**Background**

Walkers, scouts and cyclists want a compass that hangs on a jacket zip or pack and is ready without unpacking. They need a rough heading and a reminder of it, not a surveying instrument. The product is a clip-on pocket compass with a magnetic needle and a marker that the user sets to a heading. It is sold in the northern magnetic zone, where the field's downward part is 20 to 55 µT.

**Goals**

- After a swing of 90°, the needle comes within 5° of north in 3 s at 20 °C and in 8 s at -20 °C.
- The needle stays free when the compass is held up to 5° out of level.
- North on the scale agrees with a mark on the body within 2°.
- The heading marker turns without end, under no more than 5 N from a thumb, and stays put when brushed with 0.5 N.
- It clips to zip pulls, rings and cords up to 3.5 mm thick, and opens under no more than 12 N from a fingertip.

**Constraints**

- Body: at most 55 mm wide, 65 mm long and 16 mm thick.
- Mass: at most 25 g complete.
- Carrying: every link from clip to body bears a steady pull of 50 N.
- Outdoor use from -20 to +50 °C.
- Volume: 100,000 a year.
- Cost: at most €2 ex works, for a shop price of about €12.
- The maker moulds plastics and forms small metal parts. Its mould tools open in a straight line, without side slides. Assembly is bench work with simple fixtures, so pieces that set a direction must fit one way only.

---

## What the needle and the clip ask for

The Earth's field turns the needle with very little torque. A needle of 5 mA·m² in a horizontal field of 20 µT gets 5 × 20 = 100 nN·m at most. Pivot friction must be tiny, and any steel off the needle's axis must be small and well away from it. The other load case is the 50 N pull through clip, link and body. In between, a thumb works the marker with up to 5 N.

## Choosing the layout

| Question | Chosen | Alternative, and why it loses |
|---|---|---|
| Stopping the swing | Needle in thin oil, 2 to 3 mPa·s | Air barely damps a needle, so 3 s is out of reach. Oil ten times thicker slows the return about tenfold. |
| Oil growing with heat | Window and floor flex | A bubble of 84 mm³ is a ball 5.4 mm across, over the scale. A separate bellows adds a piece and a seal. |
| Marker | Bezel turns round a fixed capsule | If the capsule turned too, the scale's north would leave the body's mark. |
| Keeping the bezel on | A ledge under the capsule | A snap needs an undercut, which tools without slides can only make by forcing the moulding off or leaving a hole under each hook. |
| Body outline | Egg with a hanging tab | A round body reaching as far as the tab, 32 mm from the axis, would be 64 mm wide. The limit is 55. |
| Needle bearing | Seat formed in the brass hub | A jewel is one more bought and fitted piece, against a €2 cost. |
| Clip | One plastic moulding | A metal clip with a sprung gate adds pieces and perhaps steel near the needle. |

## Stacking it into 12 mm

From the back to the window's top: housing floor 1.5, capsule foot 2.3, capsule floor 1.0, gap 0.4, dial 1.0, gap 2.1, needle 0.3, gap 2.3, window 1.1. That makes 12.0 mm. The housing's face rises 4.5° toward the tab, which brings the body to 13.7 mm. At the opposite end the face drops, so the bezel stands about 2.4 mm proud for the thumb.

## A needle that hangs like a pendulum

The needle is 26.5 mm long and clears the capsule wall by 1.1 mm. Its hub hangs on a hardened pin. The pin's point has R0.1 and 60°; the seat has R0.2 and 110°, so they touch on the axis only.

The pivot lies 1.65 mm above the blade's middle and about 1.25 mm above the moving centre of mass. Needle and hub weigh about 0.28 g, which gives 0.28 × 9.81 × 1.25 = 3.4 µN·m per radian. Buoyancy in the oil takes off a tenth, which leaves about 3.1. The strongest needle, 8 mA·m² at 55 µT, is tipped by 0.44 µN·m, or about 8°. A square, slightly heavier tail offsets about three fifths of this.

The blade meets the dial at about 9°, since 2.1 / 13.2 = sin 9.2°. The point tapers over 1.7 mm, which gives the tail 27.3 mg·mm more than the point, weighed in oil. That offsets 27.3 × 9.81 = 268 nN·m, or 0.27 µN·m. A taper of 1.6 mm would leave only about 5.4° at 55 µT, too little for scatter in balance. The 0.27 is midway between the strongest needle's 0.44 and the weakest's 5 × 20 = 100 nN·m, or 0.10, and leaves 9.2 - 3.1 = 6.1° at both ends.

When the compass is turned over, the hub drops 0.4 mm onto the window. The pin reaches 2 mm into it, and a guard ring under the window keeps it central, so it falls back onto the point.

## Oil with nowhere to go

The capsule holds 3.3 ml. Over 35 K the oil changes by about 3,300 × 35 × 0.00073 = 84 mm³ more than the capsule. Filling at 15 °C puts this equally on either side. The 1.1 mm window and 1.0 mm floor then move an estimated 0.15 to 0.18 mm each.

The pin must not follow that movement. It therefore stands on the dial, which rests on the capsule's stiff rim, 0.4 mm above the floor. The capsule stands on its foot only, with vented air below.

## A marker that stays where it is put

The bezel's ledge reaches 0.8 mm under the capsule rim. Once the capsule is glued into the housing, the bezel cannot lift off. A wave washer presses the ledge upward. Squeezed 0.7 mm at an estimated 8.6 N/mm, it gives 6 N. With friction of 0.22 on two faces, the drag is 6 × 0.22 × (15.8 + 16.4) = 43 N·mm, or 2 N at the 21 mm rim. A height error of 0.2 mm changes the force by only 1.7 N, which a rigid rubbing fit could not absorb.

Under a thumb the bezel sinks 0.3 mm onto six stops, so the washer is never flattened. It is bronze, because steel would pull the needle.

## Carrying 50 N

The pull runs through the clip's hook and back, the split ring, and a 5 mm hole in the 3 mm tab. The clip's gate takes no part. Where the back's inner web is shallowest, the bending moment is 50 × 3.2 = 160 N·mm. The stress is 160 × 1.28 / 4.57 + 50 / 10.1 = 50 MPa. The heel's curve raises this to an estimated 56 MPa, against a yield of about 65. At 50 °C acetal yields at only about 50, so there the clip is overloaded.

The gate is a tapered leaf, 0.9 to 0.65 mm thick, that bends inward to a gap of 4.1 mm.

## Making 100,000 a year

This volume pays for hard tools throughout.

| Piece | Material | Process | What it asks of the shape |
|---|---|---|---|
| Housing | ABS | Moulded | Parting on the widest line; tab scooped out below |
| Bezel | Acetal | Moulded | Hollow from below; no undercut |
| Friction ring | Phosphor bronze | Blanked, waved, tumbled | Tight crests that hold their form |
| Capsule cap | Acrylic, impact-modified | Moulded in a polished cavity | Gate on a side flat, away from the window |
| Capsule floor | Same acrylic | Moulded | Weld ridge; gate flat |
| Fill plug | Same acrylic | Moulded | Ridge under the head |
| Dial | Acetal | Moulded | Sunk scale; one key |
| Pivot pin | Stainless steel 420 | Headed, knurled, hardened, ground, polished | Head that sets the height |
| Hub | Brass C260 | Headed, painted, staked | Tail soft enough to flare |
| Needle | Spring steel | Stamped, tumbled, painted | Hole and outline in one stroke, for balance |
| Split ring | Stainless spring steel 301 | Coiled, tumbled | Even pitch |
| Snap clip | Acetal | Moulded | One flat parting; gap between gate and nose |

The oil is bought: an isoparaffin with a pour point under -40 °C, free of aromatics, which craze acrylic. Magnetising and vacuum filling need their own bench stations.

## Building from the needle outward

1. Stake the hub into the needle, magnetise it and check its moment.
2. Press the pin up into the dial. Lay the dial on its key in the capsule floor and hang the needle.
3. Weld the cap on, evacuate, fill at 15 °C, weld the plug, and check for leaks and bubbles.
4. With the window down, drop on the bezel, then the friction ring.
5. Glue the capsule's foot round its keyed seat in the housing, holding it down until the glue sets.
6. Wind the split ring through the housing and the clip's eye.

## Check against the brief

| Target | Verdict |
|---|---|
| Settling in 3 s, and 8 s at -20 °C | To be tested; estimated 0.6 to 2.2 s, and up to 6.5 s cold |
| Free at 5° of tilt | To be tested; about 6° is left at 20 and at 55 µT, but scatter in balance of more than 1° would bring a needle below 5°, so that scatter has to be worked out |
| North within 2° | To be tested; play in the two keys and their seats adds up to no more than about 1.7° on the drawn sizes, which leaves little for moulding scatter; the tolerances must be summed, and the keys tightened if they pass 2° |
| Marker 0.5 to 5 N | To be tested; 2 N nominal, estimated 1.0 to 4.1 N over the scatter. Turning without end is met: nothing limits the bezel's turn |
| Takes 3.5 mm | Met: the gate opens to 4.1 mm |
| Opens under 12 N | To be tested; estimated 4.5 N beside the nose, 9.6 N at the gate's middle. Acetal stiffens in the cold, so the force at -20 °C is still to be calculated |
| 55 × 65 × 16 mm | Met: 50 × 57 × 13.7 mm |
| 25 g | Met: 18 to 20 g, with 2.6 g of oil |
| 50 N pull | Missed at 50 °C, where the clip yields. At 20 °C to be tested; the clip's back is near 85% of yield, the clip's eye bends as well, and the tab has at most about 1.5 mm of plastic outside its hole. The tab needs its test at 50 °C too, since ABS also softens, and before that a sum of its bending outside the hole |
| -20 to +50 °C | To be tested; estimated capsule pressure 0.44 bar |
| €2 | Not costed; the bare brass seat, one-piece clip and flexing capsule serve it, but each piece must be priced before release |

A 50 N pull at 50 °C may leave a set in the clip, which the brief does not allow. The web must be deeper from the heel round into the hook; its depth, and the eye with it, have to be worked out for a steady pull at 50 °C, and it will take some room inside the clip.

These weak spots remain:

- The split ring is weakest between its ends, where it gives way at an estimated 67 N. It needs its own 50 N pull.
- The gate has no preload, so it always leaves a 0.4 mm gap, which a light push widens. The gate needs a catch or a preload, unless the buyer accepts the gap, which has still to be asked.
- The capsule floor's rim is only 0.8 mm thick beside its gate flat, just under the weld. If welding harms it, the flat must be shallower.
- A bubble may show in hard frost or at altitude. Frost to -20 °C is in the brief, so the pressure at which one forms must be found and the capsule's flex matched to it.
- The needle is balanced for the northern zone only.
- Hard 301 wire is slightly magnetic. The ring's effect on the reading, from about 27 mm off the pivot, needs a test, and a less magnetic wire if north shifts.

The model that follows still has the shallow web, and I am holding back its release for that.

design.py (build123d, millimetres) builds the pieces and their assembly, and ends with product, the parts list, where each made piece names the folder of its shop programs. Its other words: bodies: what moves as one, the first standing still; joins: how the copies of a body hold; joints: a tree, each at 0 in the pose drawn; holds_by: the pair that keeps a setting, or hand, or load; flexible: thin and springy; order: each copy with the way it comes from, and how far; show: about six seconds of the product at work; stands: false if it is held, hung or bolted down; set: formed after fitting; slack: loose by nature, but captive; in_place: wound, tied or threaded where it sits; limbs: a latch, tab or flap that bends as part of its piece; yearly: how many are made in a year; spec: the ratings, loads, sizes and flows of such a product; turn: leaves its place by turning; tolerances: datums, sizes and fits that matter, by piece.

FILE: design.py
"""Clip-on pocket compass: an oil-filled capsule in an egg-shaped housing, with a turning marker bezel."""
from math import asin, cos, degrees, radians, sin, tan

from build123d import *


DRAFT = 1
ROOT_R = 0.3  # in the inside corners of mouldings
PLAY = 0.2  # between mouldings that turn in each other
FIT = 0.1  # a side, between pieces that locate each other
FEED_FLAT = 0.3  # a flat on a round moulding, which keeps the scar of its feed clear of what surrounds it
TOP = 12  # window and bezel above the housing's back

# Housing. Its sections are eggs: (height at the needle's axis, tilt, radius, reach toward north)
BELT = (8.8, 5.5, 25, 32)  # the widest line, where the mould parts
FACE = (11.3, 4.5, 22.6, 31)
SHOULDER = [BELT, (9.8, 5.1, 24.7, 31.9), (10.7, 4.75, 23.9, 31.6), FACE]
BELLY = [(0, 0, 21.2, 21.7), (1, 0.5, 22.5, 24), (3, 1.7, 23.6, 27), (5.8, 3.6, 24.5, 30.2), BELT]
RECESS_R, FLOOR_T, RIM_EDGE = 21.5, 1.5, 0.4
TAB_T, SCOOP_R, SCOOP_Y, SCOOP_BLEND = 3, 25.5, -1.8, 1.5  # the back is scooped out under the hanging tab
HANG_D, HANG_Y = 5, 27.8
INDEX_W, INDEX_DEPTH = 1, 0.6
SEAT_T, SEAT_H = 1, 1.1  # ring that the capsule's foot is glued round
KEY_W, KEY_H, VENT_H = 3, 0.9, 0.5  # puts the dial's north at the index groove; the gap over it airs the diaphragm
PADS, PAD_L, PAD_W, PAD_Z = 6, 2.4, 1.2, 7.2  # ribs that stop the bezel under a thumb

# Bezel
BEZEL_R, LAND_R, BEZEL_DROP, CROWN_R = 21, 17.8, 2.3, 4.5
FLUTES, FLUTE_SLOPE, FLUTE_ROOT, FLUTE_FLANK = 72, 46, 0.3, 38
MARK_W, MARK_H, MARK_DROP = 1, 0.3, 0.4
BEZEL_WALL, CROWN_T, PAD_PLAY = 1.2, 1.5, 0.3
LEDGE_R, LEDGE_T = 15.4, 1  # reaches under the capsule, which so keeps the bezel on

# Capsule. It is filled through its floor with 3.3 ml of oil, which is no piece here
OIL = "isoparaffin of 2 to 3 mPa s at 20 C, free of aromatics, pour point under -40 C"
CAP_R, CAP_WALL, WINDOW_T, CAP_EDGE = 16.2, 1.8, 1.1, 0.7
GUARD_R, GUARD_T, GUARD_H = 1.9, 1, 0.8  # ring round the hub
CAPSULE_Z, FOOT_R, FOOT_T = 3.8, 15.1, 1.1  # its underside, and the ring that it stands on
DIAPHRAGM_T, DIAPHRAGM_ROOM = 1, 0.4  # floor and window each flex 0.15 to follow the oil from -20 to 50 C
TONGUE_H, TONGUE_LEAD = 0.7, 6  # guides the cap into the floor and shuts the dial in
RIDGE_W, RIDGE_H, WELD_R = 0.5, 0.35, 15.5  # energy directors, drawn as moulded
FILL_D, FILL_X, PORT_D, PORT_H = 2, 10.5, 4.2, 0.6  # the filling port is tied to the stiff rim
PLUG_HEAD_D, PLUG_HEAD_H = 3.6, 0.8

# Friction ring: a wave washer that presses the bezel up against the capsule with 6 N
SPRING_OD, SPRING_ID, SPRING_T, WAVES = 35, 30.8, 0.35, 3
CREST_ANGLE = 0.7  # each crest is a tight bend, over this angle either side, since hard strip springs back flat from a gentle wave
SPRING_PRELOAD = 0.7  # it is drawn at its free height, half of this into the housing and half into the bezel
BEZEL_Z = CAPSULE_Z - LEDGE_T
SPRING_H = BEZEL_Z - FLOOR_T + SPRING_PRELOAD

# Dial. It bridges the diaphragm and carries the pin
DIAL_R = 15
DIAL_T, DIAL_PLAY, REST_W = 1, 0.1, 0.8  # its edge rests in a pocket of the capsule floor
BOSS_D, BOSS_H, PORES, PORE_D, PORE_R = 2.6, 0.9, 3, 1, 2.3  # oil passes through pores under the needle's disc
SCALE_R, DOT_D, SCALE_DEPTH = 12.5, 1.2, 0.3
DOT_ANGLES = [a for a in range(0, 360, 30) if a % 90]
TICK_L, TICK_R = 2.6, 0.3
TICKS = {90: 2.2, 0: 1, 180: 1, 270: 1}  # angle: width. Sunk bars mark the cardinal points, north the broadest
NOTCH_W, NOTCH_R, NOTCH_ANGLE = 4, 14.2, 180  # keys the dial to the capsule floor, where the key also backs the rim's flat
DIAL_Z = CAPSULE_Z + DIAPHRAGM_T + DIAPHRAGM_ROOM
SEAM_Z = DIAL_Z + DIAL_T + DIAL_PLAY + TONGUE_H

# Needle, hub and pivot
NEEDLE_L, NEEDLE_W, NEEDLE_DISC, NEEDLE_POINT, NEEDLE_ROUND = 26.4, 2.2, 6.2, 1.7, 0.4  # the point's taper sets how much heavier the tail is
NEEDLE_T = 0.3
HUB_D, HUB_H, HUB_EDGE = 3.2, 1.9, 0.7
HUB_LIFT = 0.4  # to the window; the pin reaches 2 into the hub
SHANK_D, NEEDLE_HOLE, TAIL_D, TAIL_H = 2.3, 2.4, 3, 0.25
CUP_D, CUP_ANGLE, CUP_R, CUP_ROOF = 1.7, 110, 0.2, 0.4  # the seat's bottom is flatter than the pin's point, so they touch on the axis only
PIN_D, PIN_GRIP, POINT_ANGLE, POINT_R = 1, 0.03, 60, 0.1
HEAD_D, HEAD_H = 1.6, 0.4  # the knurled pin is pressed up through the dial until its head seats, which sets the point's height
HUB_Z = TOP - WINDOW_T - HUB_LIFT - HUB_H  # the hub's shoulder, on the needle
PIVOT_Z = HUB_Z + HUB_H - CUP_ROOF

# Split ring
RING_D, WIRE_D, RING_TURNS = 12.5, 0.9, 1.95
RING_PITCH = WIRE_D + 0.05  # an even coil with no kink

# Snap clip: x runs from the eye to the hook, and the gate is on the +y side
EYE_R, EYE_BORE, EYE_T, NECK_ANGLE = 5.3, 7.1, 3, 55
HEEL_X, HEEL_R, HEEL_ANGLE = 10, 4.3, 145  # the gate leaves the heel at this angle
HOOK_X, HOOK_R, NOSE_L, NOSE_T = 21, 6.6, 2.3, 1  # a short, tapered nose leaves the gate more length to bend in
BAND, CLIP_T, CLIP_EDGE = 1.6, 4.6, 0.2
WEB_HEEL, WEB_HOOK, WEB_T = 0.8, 1.8, 3.4  # the web deepens toward the hook, so that the back alone bears a pull
GATE_ROOT, GATE_TIP, GATE_OPEN = (8.5, 2.9), (20.5, 4.6), 18  # its outer face, moulded 0.4 clear of the nose; it opens to 4.1
GATE_T, GATE_TIP_T, GATE_TAPER = 0.9, 0.65, 0.4  # a smooth, slim leaf, tapered over this share of its length so that it bends evenly
SEAM_W = 0.2

BEZEL_ANGLE, NEEDLE_ANGLE = -6.5, 28
RING_AT = Pos(-7.2, 27.75, 13.05) * Rot(Z=-6.5) * Rot(X=100.5) * Rot(Z=-90)
CLIP_AT = Pos(-14, 26.2, 14.55) * Rot(Z=232.5) * Rot(Y=-4.5) * Rot(X=22.5)


def lean(height, angle=DRAFT):
    """How far a drafted wall leans over its height."""
    return height * tan(radians(angle))


def tilted(z, tilt):
    """A plane through the needle's axis at z that rises toward north."""
    return Plane((0, 0, z), x_dir=(1, 0, 0), z_dir=(0, -sin(radians(tilt)), cos(radians(tilt))))


def rib(r, width, z, height):
    """Section of a drafted ring from r outward, standing on z (hanging, if the height is negative)."""
    d = lean(abs(height))
    return [(r - d, z), (r + width + d, z), (r + width, z + height), (r, z + height)][::1 if height > 0 else -1]


def ridge(r, z):
    """Section of an energy director standing on z."""
    return [(r - RIDGE_W / 2, z), (r + RIDGE_W / 2, z), (r, z + RIDGE_H)]


def feed_flat(r, side=-1):
    """The plane of the flat on a rim of radius r, to the west (-1) or the east (1)."""
    return Plane((side * (r - FEED_FLAT), 0, 0), z_dir=(-side, 0, -lean(1, DRAFT / 2)))


def pebble(sections):
    """A loft through egg-shaped sections."""
    with BuildPart() as body:
        for z, tilt, r, reach in sections:
            with BuildSketch(tilted(z, tilt)):
                with BuildLine():
                    CenterArc((0, 0), r, 180, 180)
                    EllipticalCenterArc((0, 0), reach, r, start_angle=-90, arc_size=180, rotation=90)
                make_face()
        loft()
    return body.part


def make_housing():
    face = tilted(*FACE[:2])
    seat = FOOT_R - FOOT_T - FIT
    with BuildPart() as housing:
        add([pebble(BELLY), pebble(SHOULDER)])
        # scoop under the tab
        under = face.offset(-TAB_T).location * Pos(0, SCOOP_Y)
        with BuildSketch(under * Plane.XZ.location) as scoop:
            Polygon((SCOOP_R, 0), (SCOOP_R - lean(TOP, FACE[1] + 2), -TOP), (2 * SCOOP_R, -TOP), (2 * SCOOP_R, 0), align=None)
            fillet(scoop.vertices().group_by(Axis.Y)[-1].sort_by(Axis.X)[0], SCOOP_BLEND)
        revolve(axis=Axis(under), mode=Mode.SUBTRACT)
        # recess and hanging hole, with rounded mouths
        with BuildSketch(Plane.XZ) as recess:
            Polygon((0, FLOOR_T), (RECESS_R, FLOOR_T), (RECESS_R + lean(TOP + FLOOR_T), TOP + 2 * FLOOR_T), (0, TOP + 2 * FLOOR_T), align=None)
            fillet(recess.vertices().group_by(Axis.Y)[0].sort_by(Axis.X)[-1], FLOOR_T)
        revolve(axis=Axis.Z, mode=Mode.SUBTRACT)
        with Locations((0, HANG_Y, TOP)):
            Cylinder(HANG_D / 2, TOP, mode=Mode.SUBTRACT)
        top = housing.faces().filter_by(face).sort_by(Axis(face.origin, face.z_dir))[-1]
        fillet([e for wire in top.inner_wires() for e in wire.edges()], RIM_EDGE)
        # index groove
        with BuildSketch(Plane(face.from_local_coords((0, HANG_Y)), x_dir=(1, 0, 0), z_dir=-face.y_dir)):
            Polygon((0, -INDEX_DEPTH), (INDEX_W, INDEX_DEPTH), (-INDEX_W, INDEX_DEPTH), align=None)
        extrude(amount=HANG_Y - BEZEL_R, mode=Mode.SUBTRACT)
        # capsule seat with its key
        with BuildSketch(Plane.XZ):
            Polygon(*rib(seat - SEAT_T, SEAT_T, FLOOR_T, SEAT_H), align=None)
        revolve(axis=Axis.Z)
        fillet(housing.edges(Select.LAST).filter_by(GeomType.CIRCLE).group_by(Axis.Z)[0], ROOT_R)
        with BuildSketch(Plane.XY.offset(FLOOR_T)):
            with Locations((0, seat)):
                Rectangle(KEY_W, 1.6 * FOOT_T)
        extrude(amount=KEY_H, taper=DRAFT)
        # pads under the bezel's skirt
        with BuildSketch(Plane.XY.offset(FLOOR_T)):
            with PolarLocations(BEZEL_R - BEZEL_WALL - PLAY + PAD_L / 2, PADS):
                Rectangle(PAD_L, PAD_W)
        extrude(amount=PAD_Z - FLOOR_T, taper=DRAFT)
    return housing.part


def make_bezel():
    """A sleeve round the capsule, with a ledge below, and a hollow crown and a skirt above."""
    high, bore, skirt = TOP - BEZEL_Z, CAP_R + PLAY, PAD_Z + PAD_PLAY - BEZEL_Z
    rim, roof, mouth = high - BEZEL_DROP, high - CROWN_T, bore + lean(high - LEDGE_T, DRAFT / 2)
    sleeve, hollow = bore + BEZEL_WALL, BEZEL_R - BEZEL_WALL
    with BuildPart() as bezel:
        with BuildSketch(Plane.XZ) as section:
            with BuildLine():
                Polyline((LAND_R, high), (mouth + PLAY, high), (mouth, high - PLAY), (bore, LEDGE_T), (LEDGE_R + lean(LEDGE_T), LEDGE_T), (LEDGE_R, 0),
                         (sleeve, 0), (sleeve + lean(roof), roof), (LAND_R + 0.4, roof), (hollow, skirt + 1), (hollow + lean(1), skirt),
                         (BEZEL_R + lean(rim - skirt), skirt), (BEZEL_R, rim))
                RadiusArc((LAND_R, high), (BEZEL_R, rim), CROWN_R)
            make_face()
            fillet([v for v in section.vertices() if skirt + 0.5 < v.Y < roof + 0.01 and v.X < hollow + 0.01], ROOT_R)
            fillet(section.vertices().sort_by_distance((bore, LEDGE_T))[0], FIT)
        revolve(axis=Axis.Z)
        # V flutes down the shoulder
        down = (cos(radians(FLUTE_SLOPE)), 0, -sin(radians(FLUTE_SLOPE)))
        with BuildPart(mode=Mode.PRIVATE) as flute:
            with BuildSketch(Plane((LAND_R + 0.05, 0, high + 0.05), x_dir=(0, 1, 0), z_dir=down)):
                root, crest = FLUTE_ROOT / 2, FLUTE_ROOT / 2 + lean(1, FLUTE_FLANK)
                Polygon((-root, 0), (root, 0), (crest, 1), (-crest, 1), align=None)
            extrude(amount=5)
        with PolarLocations(0, FLUTES, 180 / FLUTES):
            add(flute.part, mode=Mode.SUBTRACT)
        # the marker, a raised fin
        with BuildSketch(Plane.XZ):
            Polygon((bore + 0.3, high + MARK_H), (bore + 0.1, high - 0.5), (BEZEL_R - 0.1, rim - 0.6), (BEZEL_R - 0.3, high - MARK_DROP), (LAND_R, high + MARK_H), align=None)
        extrude(amount=MARK_W / 2, both=True)
    return bezel.part


def make_cap():
    high, inside = TOP - SEAM_Z, CAP_R - CAP_WALL
    roof = high - WINDOW_T
    with BuildPart() as cap:
        with BuildSketch(Plane.XZ) as section:
            Polygon((0, high), (0, roof), (inside, roof), (inside + lean(roof + TONGUE_H, DRAFT / 2), -TONGUE_H), (DIAL_R - lean(TONGUE_H, TONGUE_LEAD), -TONGUE_H),
                    (DIAL_R, 0), (CAP_R, 0), (CAP_R - lean(high), high), align=None)
            fillet(section.vertices().group_by(Axis.Y)[-1].sort_by(Axis.X)[-1], CAP_EDGE)
            Polygon(*rib(GUARD_R, GUARD_T, roof, -GUARD_H), align=None)
            fillet([v for v in section.vertices() if v.X > 0 and abs(v.Y - roof) < 0.01], ROOT_R)
        revolve(axis=Axis.Z)
        split(bisect_by=feed_flat(CAP_R))
    return cap.part


def make_capsule_floor():
    """A diaphragm in a stiff rim. The rim stands on a foot, and has a pocket for the dial."""
    foot, ledge, high = FLOOR_T - CAPSULE_Z, DIAL_Z - CAPSULE_Z, SEAM_Z - CAPSULE_Z
    span, pocket = FOOT_R - FOOT_T, DIAL_R + FIT
    with BuildPart() as floor:
        with BuildSketch(Plane.XZ) as section:
            Polygon((0, 0), (span, 0), (span + lean(-foot, DRAFT / 2), foot + ROOT_R), (span + ROOT_R, foot), (FOOT_R - lean(-foot), foot), (FOOT_R, 0),
                    (CAP_R, 0), (CAP_R - lean(high, DRAFT / 2), high), (pocket + lean(high - ledge, DRAFT / 2), high), (pocket, ledge),
                    (pocket - REST_W, ledge), (span, DIAPHRAGM_T), (0, DIAPHRAGM_T), align=None)
            fillet([v for v in section.vertices() if abs(v.X - span) < 0.001], 2 * ROOT_R)
            Polygon(*ridge(WELD_R, high), align=None)
        revolve(axis=Axis.Z)
        split(bisect_by=feed_flat(CAP_R))
        # filling port
        with BuildSketch():
            with Locations((FILL_X + PORT_D / 2, 0)):
                SlotOverall(2 * PORT_D, PORT_D)
            Circle(FOOT_R - FOOT_T / 2, mode=Mode.INTERSECT)
        extrude(amount=-PORT_H)
        with Locations((FILL_X, 0, 0)):
            Hole(FILL_D / 2)
        # keyway in the foot
        with BuildSketch(Plane.XY.offset(foot + KEY_H + VENT_H)):
            with Locations((0, span)):
                Rectangle(KEY_W + 2 * FIT, 3 * FOOT_T)
        extrude(amount=-KEY_H - VENT_H, taper=-2 * DRAFT, mode=Mode.SUBTRACT)
        # key for the dial
        with BuildSketch(Plane.XY.offset(ledge)):
            with PolarLocations(pocket, 1, NOTCH_ANGLE):
                Rectangle(2 * (pocket - NOTCH_R - PLAY), NOTCH_W - 2 * FIT)
        extrude(amount=DIAL_T - PLAY, taper=DRAFT)
    return floor.part


def make_fill_plug():
    """The shank guides it into the port, and the ridge under its head is welded down through the oil."""
    r, head, long = (FILL_D - FIT) / 2, PLUG_HEAD_D / 2, PORT_H + DIAPHRAGM_T - PLAY
    with BuildPart() as plug:
        with BuildSketch(Plane.XZ):
            Polygon((0, -PLUG_HEAD_H), (head - lean(PLUG_HEAD_H), -PLUG_HEAD_H), (head, 0), (r, 0), (r, long - 0.3), (r - 0.2, long), (0, long), align=None)
            Polygon(*ridge((FILL_D / 2 + head) / 2, 0), align=None)
        revolve(axis=Axis.Z)
    return plug.part


def make_dial():
    with BuildPart() as dial:
        with BuildSketch():
            Circle(DIAL_R)
        extrude(amount=DIAL_T)
        chamfer(dial.edges().group_by(Axis.Z)[0], PLAY)
        split(bisect_by=feed_flat(DIAL_R, 1))
        with BuildSketch(Plane.XY.offset(DIAL_T)):
            Circle(BOSS_D / 2)
        extrude(amount=BOSS_H, taper=DRAFT)
        fillet(dial.edges(Select.LAST).filter_by(GeomType.CIRCLE).group_by(Axis.Z)[0], ROOT_R)
        with Locations(Plane.XY.reverse()):
            CounterBoreHole((PIN_D - PIN_GRIP) / 2, HEAD_D / 2 + FIT, HEAD_H)
        # pores and keyway
        with BuildSketch():
            with PolarLocations(PORE_R, PORES):
                Circle(PORE_D / 2)
            with PolarLocations(DIAL_R, 1, NOTCH_ANGLE):
                Rectangle(2 * (DIAL_R - NOTCH_R), NOTCH_W)
        extrude(amount=DIAL_T, mode=Mode.SUBTRACT)
        # the scale
        with BuildSketch(Plane.XY.offset(DIAL_T)):
            with Locations([Rot(Z=a) * Pos(SCALE_R, 0) for a in DOT_ANGLES]):
                Circle(DOT_D / 2)
            for angle, width in TICKS.items():
                with Locations(Rot(Z=angle) * Pos(SCALE_R, 0)):
                    RectangleRounded(TICK_L, width, TICK_R)
        extrude(amount=-SCALE_DEPTH, mode=Mode.SUBTRACT)
    return dial.part


def make_needle():
    """The pointed end, +x, seeks north. The square end is a little the heavier, against the field's dip in the northern zone."""
    x, y = NEEDLE_L / 2, NEEDLE_W / 2
    point = x + NEEDLE_ROUND
    with BuildPart() as needle:
        with BuildSketch() as blade:
            Polygon((-x, -y), (point - NEEDLE_POINT, -y), (point, 0), (point - NEEDLE_POINT, y), (-x, y), align=None)
            Circle(NEEDLE_DISC / 2)
            fillet(blade.vertices().filter_by(lambda v: abs(v.Y) < y + 0.01), NEEDLE_ROUND)
            Circle(NEEDLE_HOLE / 2, mode=Mode.SUBTRACT)
        extrude(amount=-NEEDLE_T)
    return needle.part


def make_hub(staked=True):
    """Staking swells the shank tight in the needle and flares the tail. Before that, both are a plain tube of the same volume."""
    bore, shank, hole, tail = CUP_D / 2, SHANK_D / 2, NEEDLE_HOLE / 2, TAIL_D / 2
    if staked:
        end = -NEEDLE_T - TAIL_H
        outside = [(tail, end), (tail, -NEEDLE_T), (hole, -NEEDLE_T), (hole, 0)]
    else:
        end = -(TAIL_H * (tail ** 2 - bore ** 2) + NEEDLE_T * (hole ** 2 - bore ** 2)) / (shank ** 2 - bore ** 2)
        outside = [(shank, end), (shank, 0)]
    with BuildPart() as hub:
        with BuildSketch(Plane.XZ) as section:
            with BuildLine():
                seat = JernArc((0, HUB_H - CUP_ROOF), (1, 0), CUP_R, CUP_ANGLE / 2 - 90)
                cone = PolarLine(seat @ 1, bore - (seat @ 1).X, CUP_ANGLE / 2 - 90, length_mode=LengthMode.HORIZONTAL)
                Polyline(cone @ 1, (bore, end), *outside, (HUB_D / 2, 0), (HUB_D / 2, HUB_H), (0, HUB_H), seat @ 0)
            make_face()
            fillet(section.vertices().group_by(Axis.Y)[-1].sort_by(Axis.X)[-1], HUB_EDGE)
        revolve(axis=Axis.Z)
    return hub.part


def make_pivot_pin():
    """A small nail standing on its head. The ball of its point lies in the hub's seat."""
    head, stem = HEAD_D / 2, PIN_D / 2
    apex = PIVOT_Z - DIAL_Z + POINT_R / sin(radians(POINT_ANGLE / 2)) - POINT_R
    half = [(head, 0), (head, HEAD_H), (stem, HEAD_H), (stem, apex - stem / lean(1, POINT_ANGLE / 2))]
    with BuildPart() as pin:
        with BuildSketch(Plane.XZ) as section:
            Polygon(*half, (0, apex), *[(-r, z) for r, z in half[::-1]], align=None)
            fillet(section.vertices().sort_by(Axis.Y)[-1], POINT_R)
            split(bisect_by=Plane.YZ)
        revolve(axis=Axis.Z)
    return pin.part


def make_split_ring():
    with BuildPart() as ring:
        with BuildLine():
            coil = Helix(RING_PITCH, RING_PITCH * RING_TURNS, (RING_D - WIRE_D) / 2, center=(0, 0, -RING_PITCH * RING_TURNS / 2))
        with BuildSketch(Plane(coil @ 0, z_dir=coil % 0)):
            Circle(WIRE_D / 2)
        sweep(is_frenet=True)
    return ring.part


BACK = 270 - degrees(asin((HOOK_R - HEEL_R) / (HOOK_X - HEEL_X)))  # where the straight back leaves the heel and the hook

def make_snap_clip():
    heel, hook, nose = HEEL_R - BAND, HOOK_R - BAND, HOOK_X - NOSE_L
    across = (Vector(GATE_TIP) - GATE_ROOT).normalized().rotate(Axis.Z, 90)
    with BuildPart() as clip:
        # one band: nose, hook, back, heel and gate
        with BuildSketch():
            with BuildLine():
                outer_hook = CenterArc((HOOK_X, 0), HOOK_R, BACK, 450 - BACK)
                inner_hook = CenterArc((HOOK_X, 0), hook, BACK, 450 - BACK)
                outer_heel = CenterArc((HEEL_X, 0), HEEL_R, HEEL_ANGLE, BACK - HEEL_ANGLE)
                inner_heel = CenterArc((HEEL_X, 0), heel, 180, BACK - 180)
                Line(outer_heel @ 1, outer_hook @ 0)
                back = Line(inner_heel @ 1, inner_hook @ 0)
                Line(outer_hook @ 1, (nose, HOOK_R))
                TangentArc(inner_hook @ 1, (nose, HOOK_R - NOSE_T), tangent=inner_hook % 1)
                RadiusArc((nose, HOOK_R - NOSE_T), (nose, HOOK_R), NOSE_T / 2)
                front = Line(GATE_ROOT, GATE_TIP)
                rear = Line(front @ 0 - across * GATE_T, front @ GATE_TAPER - across * GATE_TIP_T)
                Line(rear @ 1, front @ 1 - across * GATE_TIP_T)
                TangentArc(front @ 1, front @ 1 - across * GATE_TIP_T, tangent=front % 1)
                Spline(outer_heel @ 0, front @ 0, tangents=(-(outer_heel % 0), front % 0))
                Spline(inner_heel @ 0, rear @ 0, tangents=(-(inner_heel % 0), rear % 0))
            make_face()
        extrude(amount=CLIP_T / 2, both=True)
        fillet(clip.edges().group_by(Axis.Z)[0] + clip.edges().group_by(Axis.Z)[-1], CLIP_EDGE)
        # web inside the back, running out at the heel and at the hook's end
        with BuildSketch():
            with BuildLine():
                add([inner_heel, back])
                end = CenterArc((HOOK_X, 0), hook, BACK, 360 - BACK)
                crest = Line((HEEL_X, WEB_HEEL - heel), (HOOK_X, WEB_HOOK - hook))
                TangentArc(crest @ 0, inner_heel @ 0, tangent=-(crest % 0))
                TangentArc(crest @ 1, end @ 1, tangent=crest % 1)
            make_face()
        extrude(amount=WEB_T / 2, both=True)
        # eye and neck
        with BuildPart() as eye:
            with BuildSketch():
                with BuildLine():
                    rim = CenterArc((0, 0), EYE_R, NECK_ANGLE, 180 - NECK_ANGLE)
                    root = CenterArc((HEEL_X, 0), HEEL_R - 0.4, 137, 43)
                    TangentArc(rim @ 0, root @ 0, tangent=-(rim % 0))
                    mirror(about=Plane.XZ)
                make_face()
                Circle(EYE_BORE / 2, mode=Mode.SUBTRACT)
            extrude(amount=EYE_T / 2, both=True)
            fillet(eye.edges().group_by(Axis.Z)[0] + eye.edges().group_by(Axis.Z)[-1], CLIP_EDGE)
            with Locations([(-EYE_R, 0, side * EYE_T / 2) for side in (1, -1)]):
                Box(EYE_R, SEAM_W, SEAM_W, rotation=(45, 0, 0), mode=Mode.SUBTRACT)  # seam across the eye
    return clip.part


def waves(inner, outer):
    """The underside of the friction ring, between two diameters: even slopes between round crests."""
    rise, step = SPRING_H - SPRING_T, 180 / WAVES
    near = [CREST_ANGLE * 2 ** k for k in range(6)]
    flank = [(0, 0)] + [(a, rise * (a - CREST_ANGLE / 2) / (step - CREST_ANGLE)) for a in near + [step - a for a in near[::-1]]]
    heights = {k * step + a: z if k % 2 else rise - z for k in range(2 * WAVES) for a, z in flank}
    rims = [Edge.make_spline([Vector(d / 2, 0, z).rotate(Axis.Z, a) for a, z in heights.items()], periodic=True, parameters=[*heights, 360])
            for d in (inner, outer)]
    return Face.make_surface_from_curves(*rims)


def make_friction_ring():
    with BuildPart() as ring:
        extrude(waves(SPRING_ID, SPRING_OD), amount=SPRING_T, dir=(0, 0, 1))
    return ring.part


if __name__ == "__main__":
    assembly = Compound(children=[
        Location() * make_housing(),  # Housing-1
        Pos(0, 0, BEZEL_Z) * Rot(Z=BEZEL_ANGLE) * make_bezel(),  # Bezel-1
        Pos(0, 0, FLOOR_T - SPRING_PRELOAD / 2) * make_friction_ring(),  # Friction ring-1
        Pos(0, 0, SEAM_Z) * make_cap(),  # Capsule cap-1
        Pos(0, 0, CAPSULE_Z) * make_capsule_floor(),  # Capsule floor-1
        Pos(FILL_X, 0, CAPSULE_Z - PORT_H) * make_fill_plug(),  # Fill plug-1
        Pos(0, 0, DIAL_Z) * make_dial(),  # Dial-1
        Pos(0, 0, DIAL_Z) * make_pivot_pin(),  # Pivot pin-1
        Pos(0, 0, HUB_Z) * make_hub(),  # Hub-1
        Pos(0, 0, HUB_Z) * Rot(Z=NEEDLE_ANGLE) * make_needle(),  # Needle-1
        RING_AT * make_split_ring(),  # Split ring-1
        CLIP_AT * make_snap_clip(),  # Snap clip-1
    ])

UP, DOWN = [0, 0, 1], [0, 0, -1]
product = {
    "name": "Clip-on pocket compass",
    "yearly": 100000,
    "pieces": {
        "Housing": {"folder": "housing", "material": "ABS", "finish": "#2b2a2e plastic"},
        "Bezel": {"folder": "bezel", "material": "acetal (POM)", "finish": "#2b2a2e plastic"},
        "Friction ring": {"folder": "friction_ring", "material": "phosphor bronze", "finish": "phosphor bronze", "flexible": True},  # not magnetic; it runs dry
        "Capsule cap": {"folder": "capsule_cap", "material": "acrylic", "finish": "clear"},  # cap, floor and plug in the impact-modified grade, E 1800 MPa
        "Capsule floor": {"folder": "capsule_floor", "material": "acrylic", "finish": "clear"},
        "Fill plug": {"folder": "fill_plug", "material": "acrylic", "finish": "clear"},
        "Dial": {"folder": "dial", "material": "acetal (POM)", "finish": "#cfd0ce plastic"},
        "Pivot pin": {"folder": "pivot_pin", "material": "stainless steel 420", "finish": "stainless steel"},
        "Hub": {"folder": "hub", "material": "brass C260", "finish": "black paint", "set": True},
        "Needle": {"folder": "needle", "material": "spring steel", "finish": "#e8343c paint"},  # C75S strip at 50 HRC, in oil-proof enamel
        "Split ring": {"folder": "split_ring", "material": "stainless spring steel 301", "finish": "stainless steel"},
        "Snap clip": {"folder": "snap_clip", "material": "acetal (POM)", "finish": "#2b2a2e plastic"},
    },
    "bodies": {"housing": ["Housing-1"], "bezel": ["Bezel-1"], "needle": ["Needle-1", "Hub-1"], "ring": ["Split ring-1"], "clip": ["Snap clip-1"]},
    "joins": [
        ["Pivot pin-1", "Dial-1", "press"],
        ["Capsule cap-1", "Capsule floor-1", "weld"],  # ultrasonic
        ["Fill plug-1", "Capsule floor-1", "weld"],  # ultrasonic
        ["Capsule floor-1", "Housing-1", "glue"],  # inside the foot, away from the bezel
        ["Hub-1", "Needle-1", "stake"],
    ],
    "joints": [
        {"name": "bezel", "type": "hinge", "on": "housing", "moves": "bezel", "at": [0, 0, SEAM_Z], "axis": UP, "holds_by": ["Friction ring-1", "Bezel-1"]},
        {"name": "needle", "type": "ball", "on": "housing", "moves": "needle", "at": [0, 0, PIVOT_Z], "axis": UP,
         "range": {"tilt": [-9, 9], "lean": [-9, 9], "turn": [-180, 180]}, "holds_by": "load"},  # it turns without end, and its load is the Earth's field
        {"name": "ring", "type": "ball", "on": "housing", "moves": "ring", "at": (RING_AT * Pos(0, (RING_D - WIRE_D) / 2)).position, "axis": Plane(RING_AT).z_dir, "slack": True},
        {"name": "clip", "type": "ball", "on": "ring", "moves": "clip", "at": (CLIP_AT * Pos(-EYE_BORE / 2, 0)).position, "axis": Plane(CLIP_AT).z_dir, "slack": True},
    ],
    "limbs": [{"name": "gate", "of": "Snap clip-1", "box": [[GATE_ROOT[0], 2, -CLIP_T], [HOOK_X, HOOK_R - BAND - 0.2, CLIP_T]],
               "at": (CLIP_AT * Pos(*GATE_ROOT)).position, "axis": -Plane(CLIP_AT).z_dir, "range": [0, GATE_OPEN]}],  # it bends along its length
    "order": [
        {"group": "magnet", "steps": [
            {"put": ["Needle-1"]},
            {"put": ["Hub-1"], "from": UP, "travel": 5, "then": "stake; magnetise to saturation in a coil of 100 kA/m, the point seeking north; check 5 to 8 mA m2"},
        ]},
        {"group": "bridge", "steps": [{"put": ["Dial-1"]}, {"put": ["Pivot pin-1"], "from": DOWN, "travel": 6}]},
        {"group": "capsule", "steps": [
            {"put": ["Capsule floor-1"]},
            {"put": ["@bridge"], "from": UP, "travel": 8},
            {"put": ["@magnet"], "from": UP, "travel": 8},
            {"put": ["Capsule cap-1"], "from": UP, "travel": 12, "then": f"weld; evacuate and fill at 15 C with degassed {OIL}"},
            {"put": ["Fill plug-1"], "from": DOWN, "travel": 6, "then": "weld; wash; check for leaks and bubbles"},
        ]},
        {"group": "head", "steps": [  # built window down
            {"put": ["@capsule"]},
            {"put": ["Bezel-1"], "from": DOWN, "travel": 14},
            {"put": ["Friction ring-1"], "from": DOWN, "travel": 6},
        ]},
        {"put": ["Housing-1"]},
        {"put": ["@head"], "from": UP, "travel": 16, "then": "hold it down by the window's rim until the glue has set"},
        {"put": ["Snap clip-1"], "from": UP, "travel": 15},
        {"put": ["Split ring-1"], "in_place": "threaded"},  # wound through the hanging hole and the clip's eye
    ],
    "show": [
        {"move": {"needle.turn": 95}, "seconds": 0.9},
        {"move": {"needle.turn": 48}, "seconds": 0.7},
        {"move": {"needle.turn": 90 - NEEDLE_ANGLE}, "seconds": 0.6},
        {"move": {"bezel": 225}, "seconds": 1.8},
        {"move": {"gate": GATE_OPEN}, "seconds": 0.6},
        {"move": {"gate": 0}, "seconds": 0.3},
        {"move": {"bezel": 0, "needle.turn": 0}, "seconds": 1.4},
    ],
    "tolerances": {"Dial": {"features": [{"at": [0, 0, DIAL_T], "d": PIN_D - PIN_GRIP, "size": [-0.04, 0.02]}]},
                   "Pivot pin": {"features": [{"at": [PIN_D / 2, 0, DIAL_T], "size": [-0.01, 0.035]}]}},
    "stands": False,  # held in the hand, or hung by its clip
    "spec": {"grams": 18, "use": "held, outdoor", "celsius": [-20, 50],  # the oil, 2.6 g, counts toward the mass
             "loads": [{"on": "Snap clip-1", "newtons": 50, "way": Plane(CLIP_AT).x_dir, "at": (CLIP_AT * Pos(HOOK_X + HOOK_R - BAND, 0)).position}]},
}
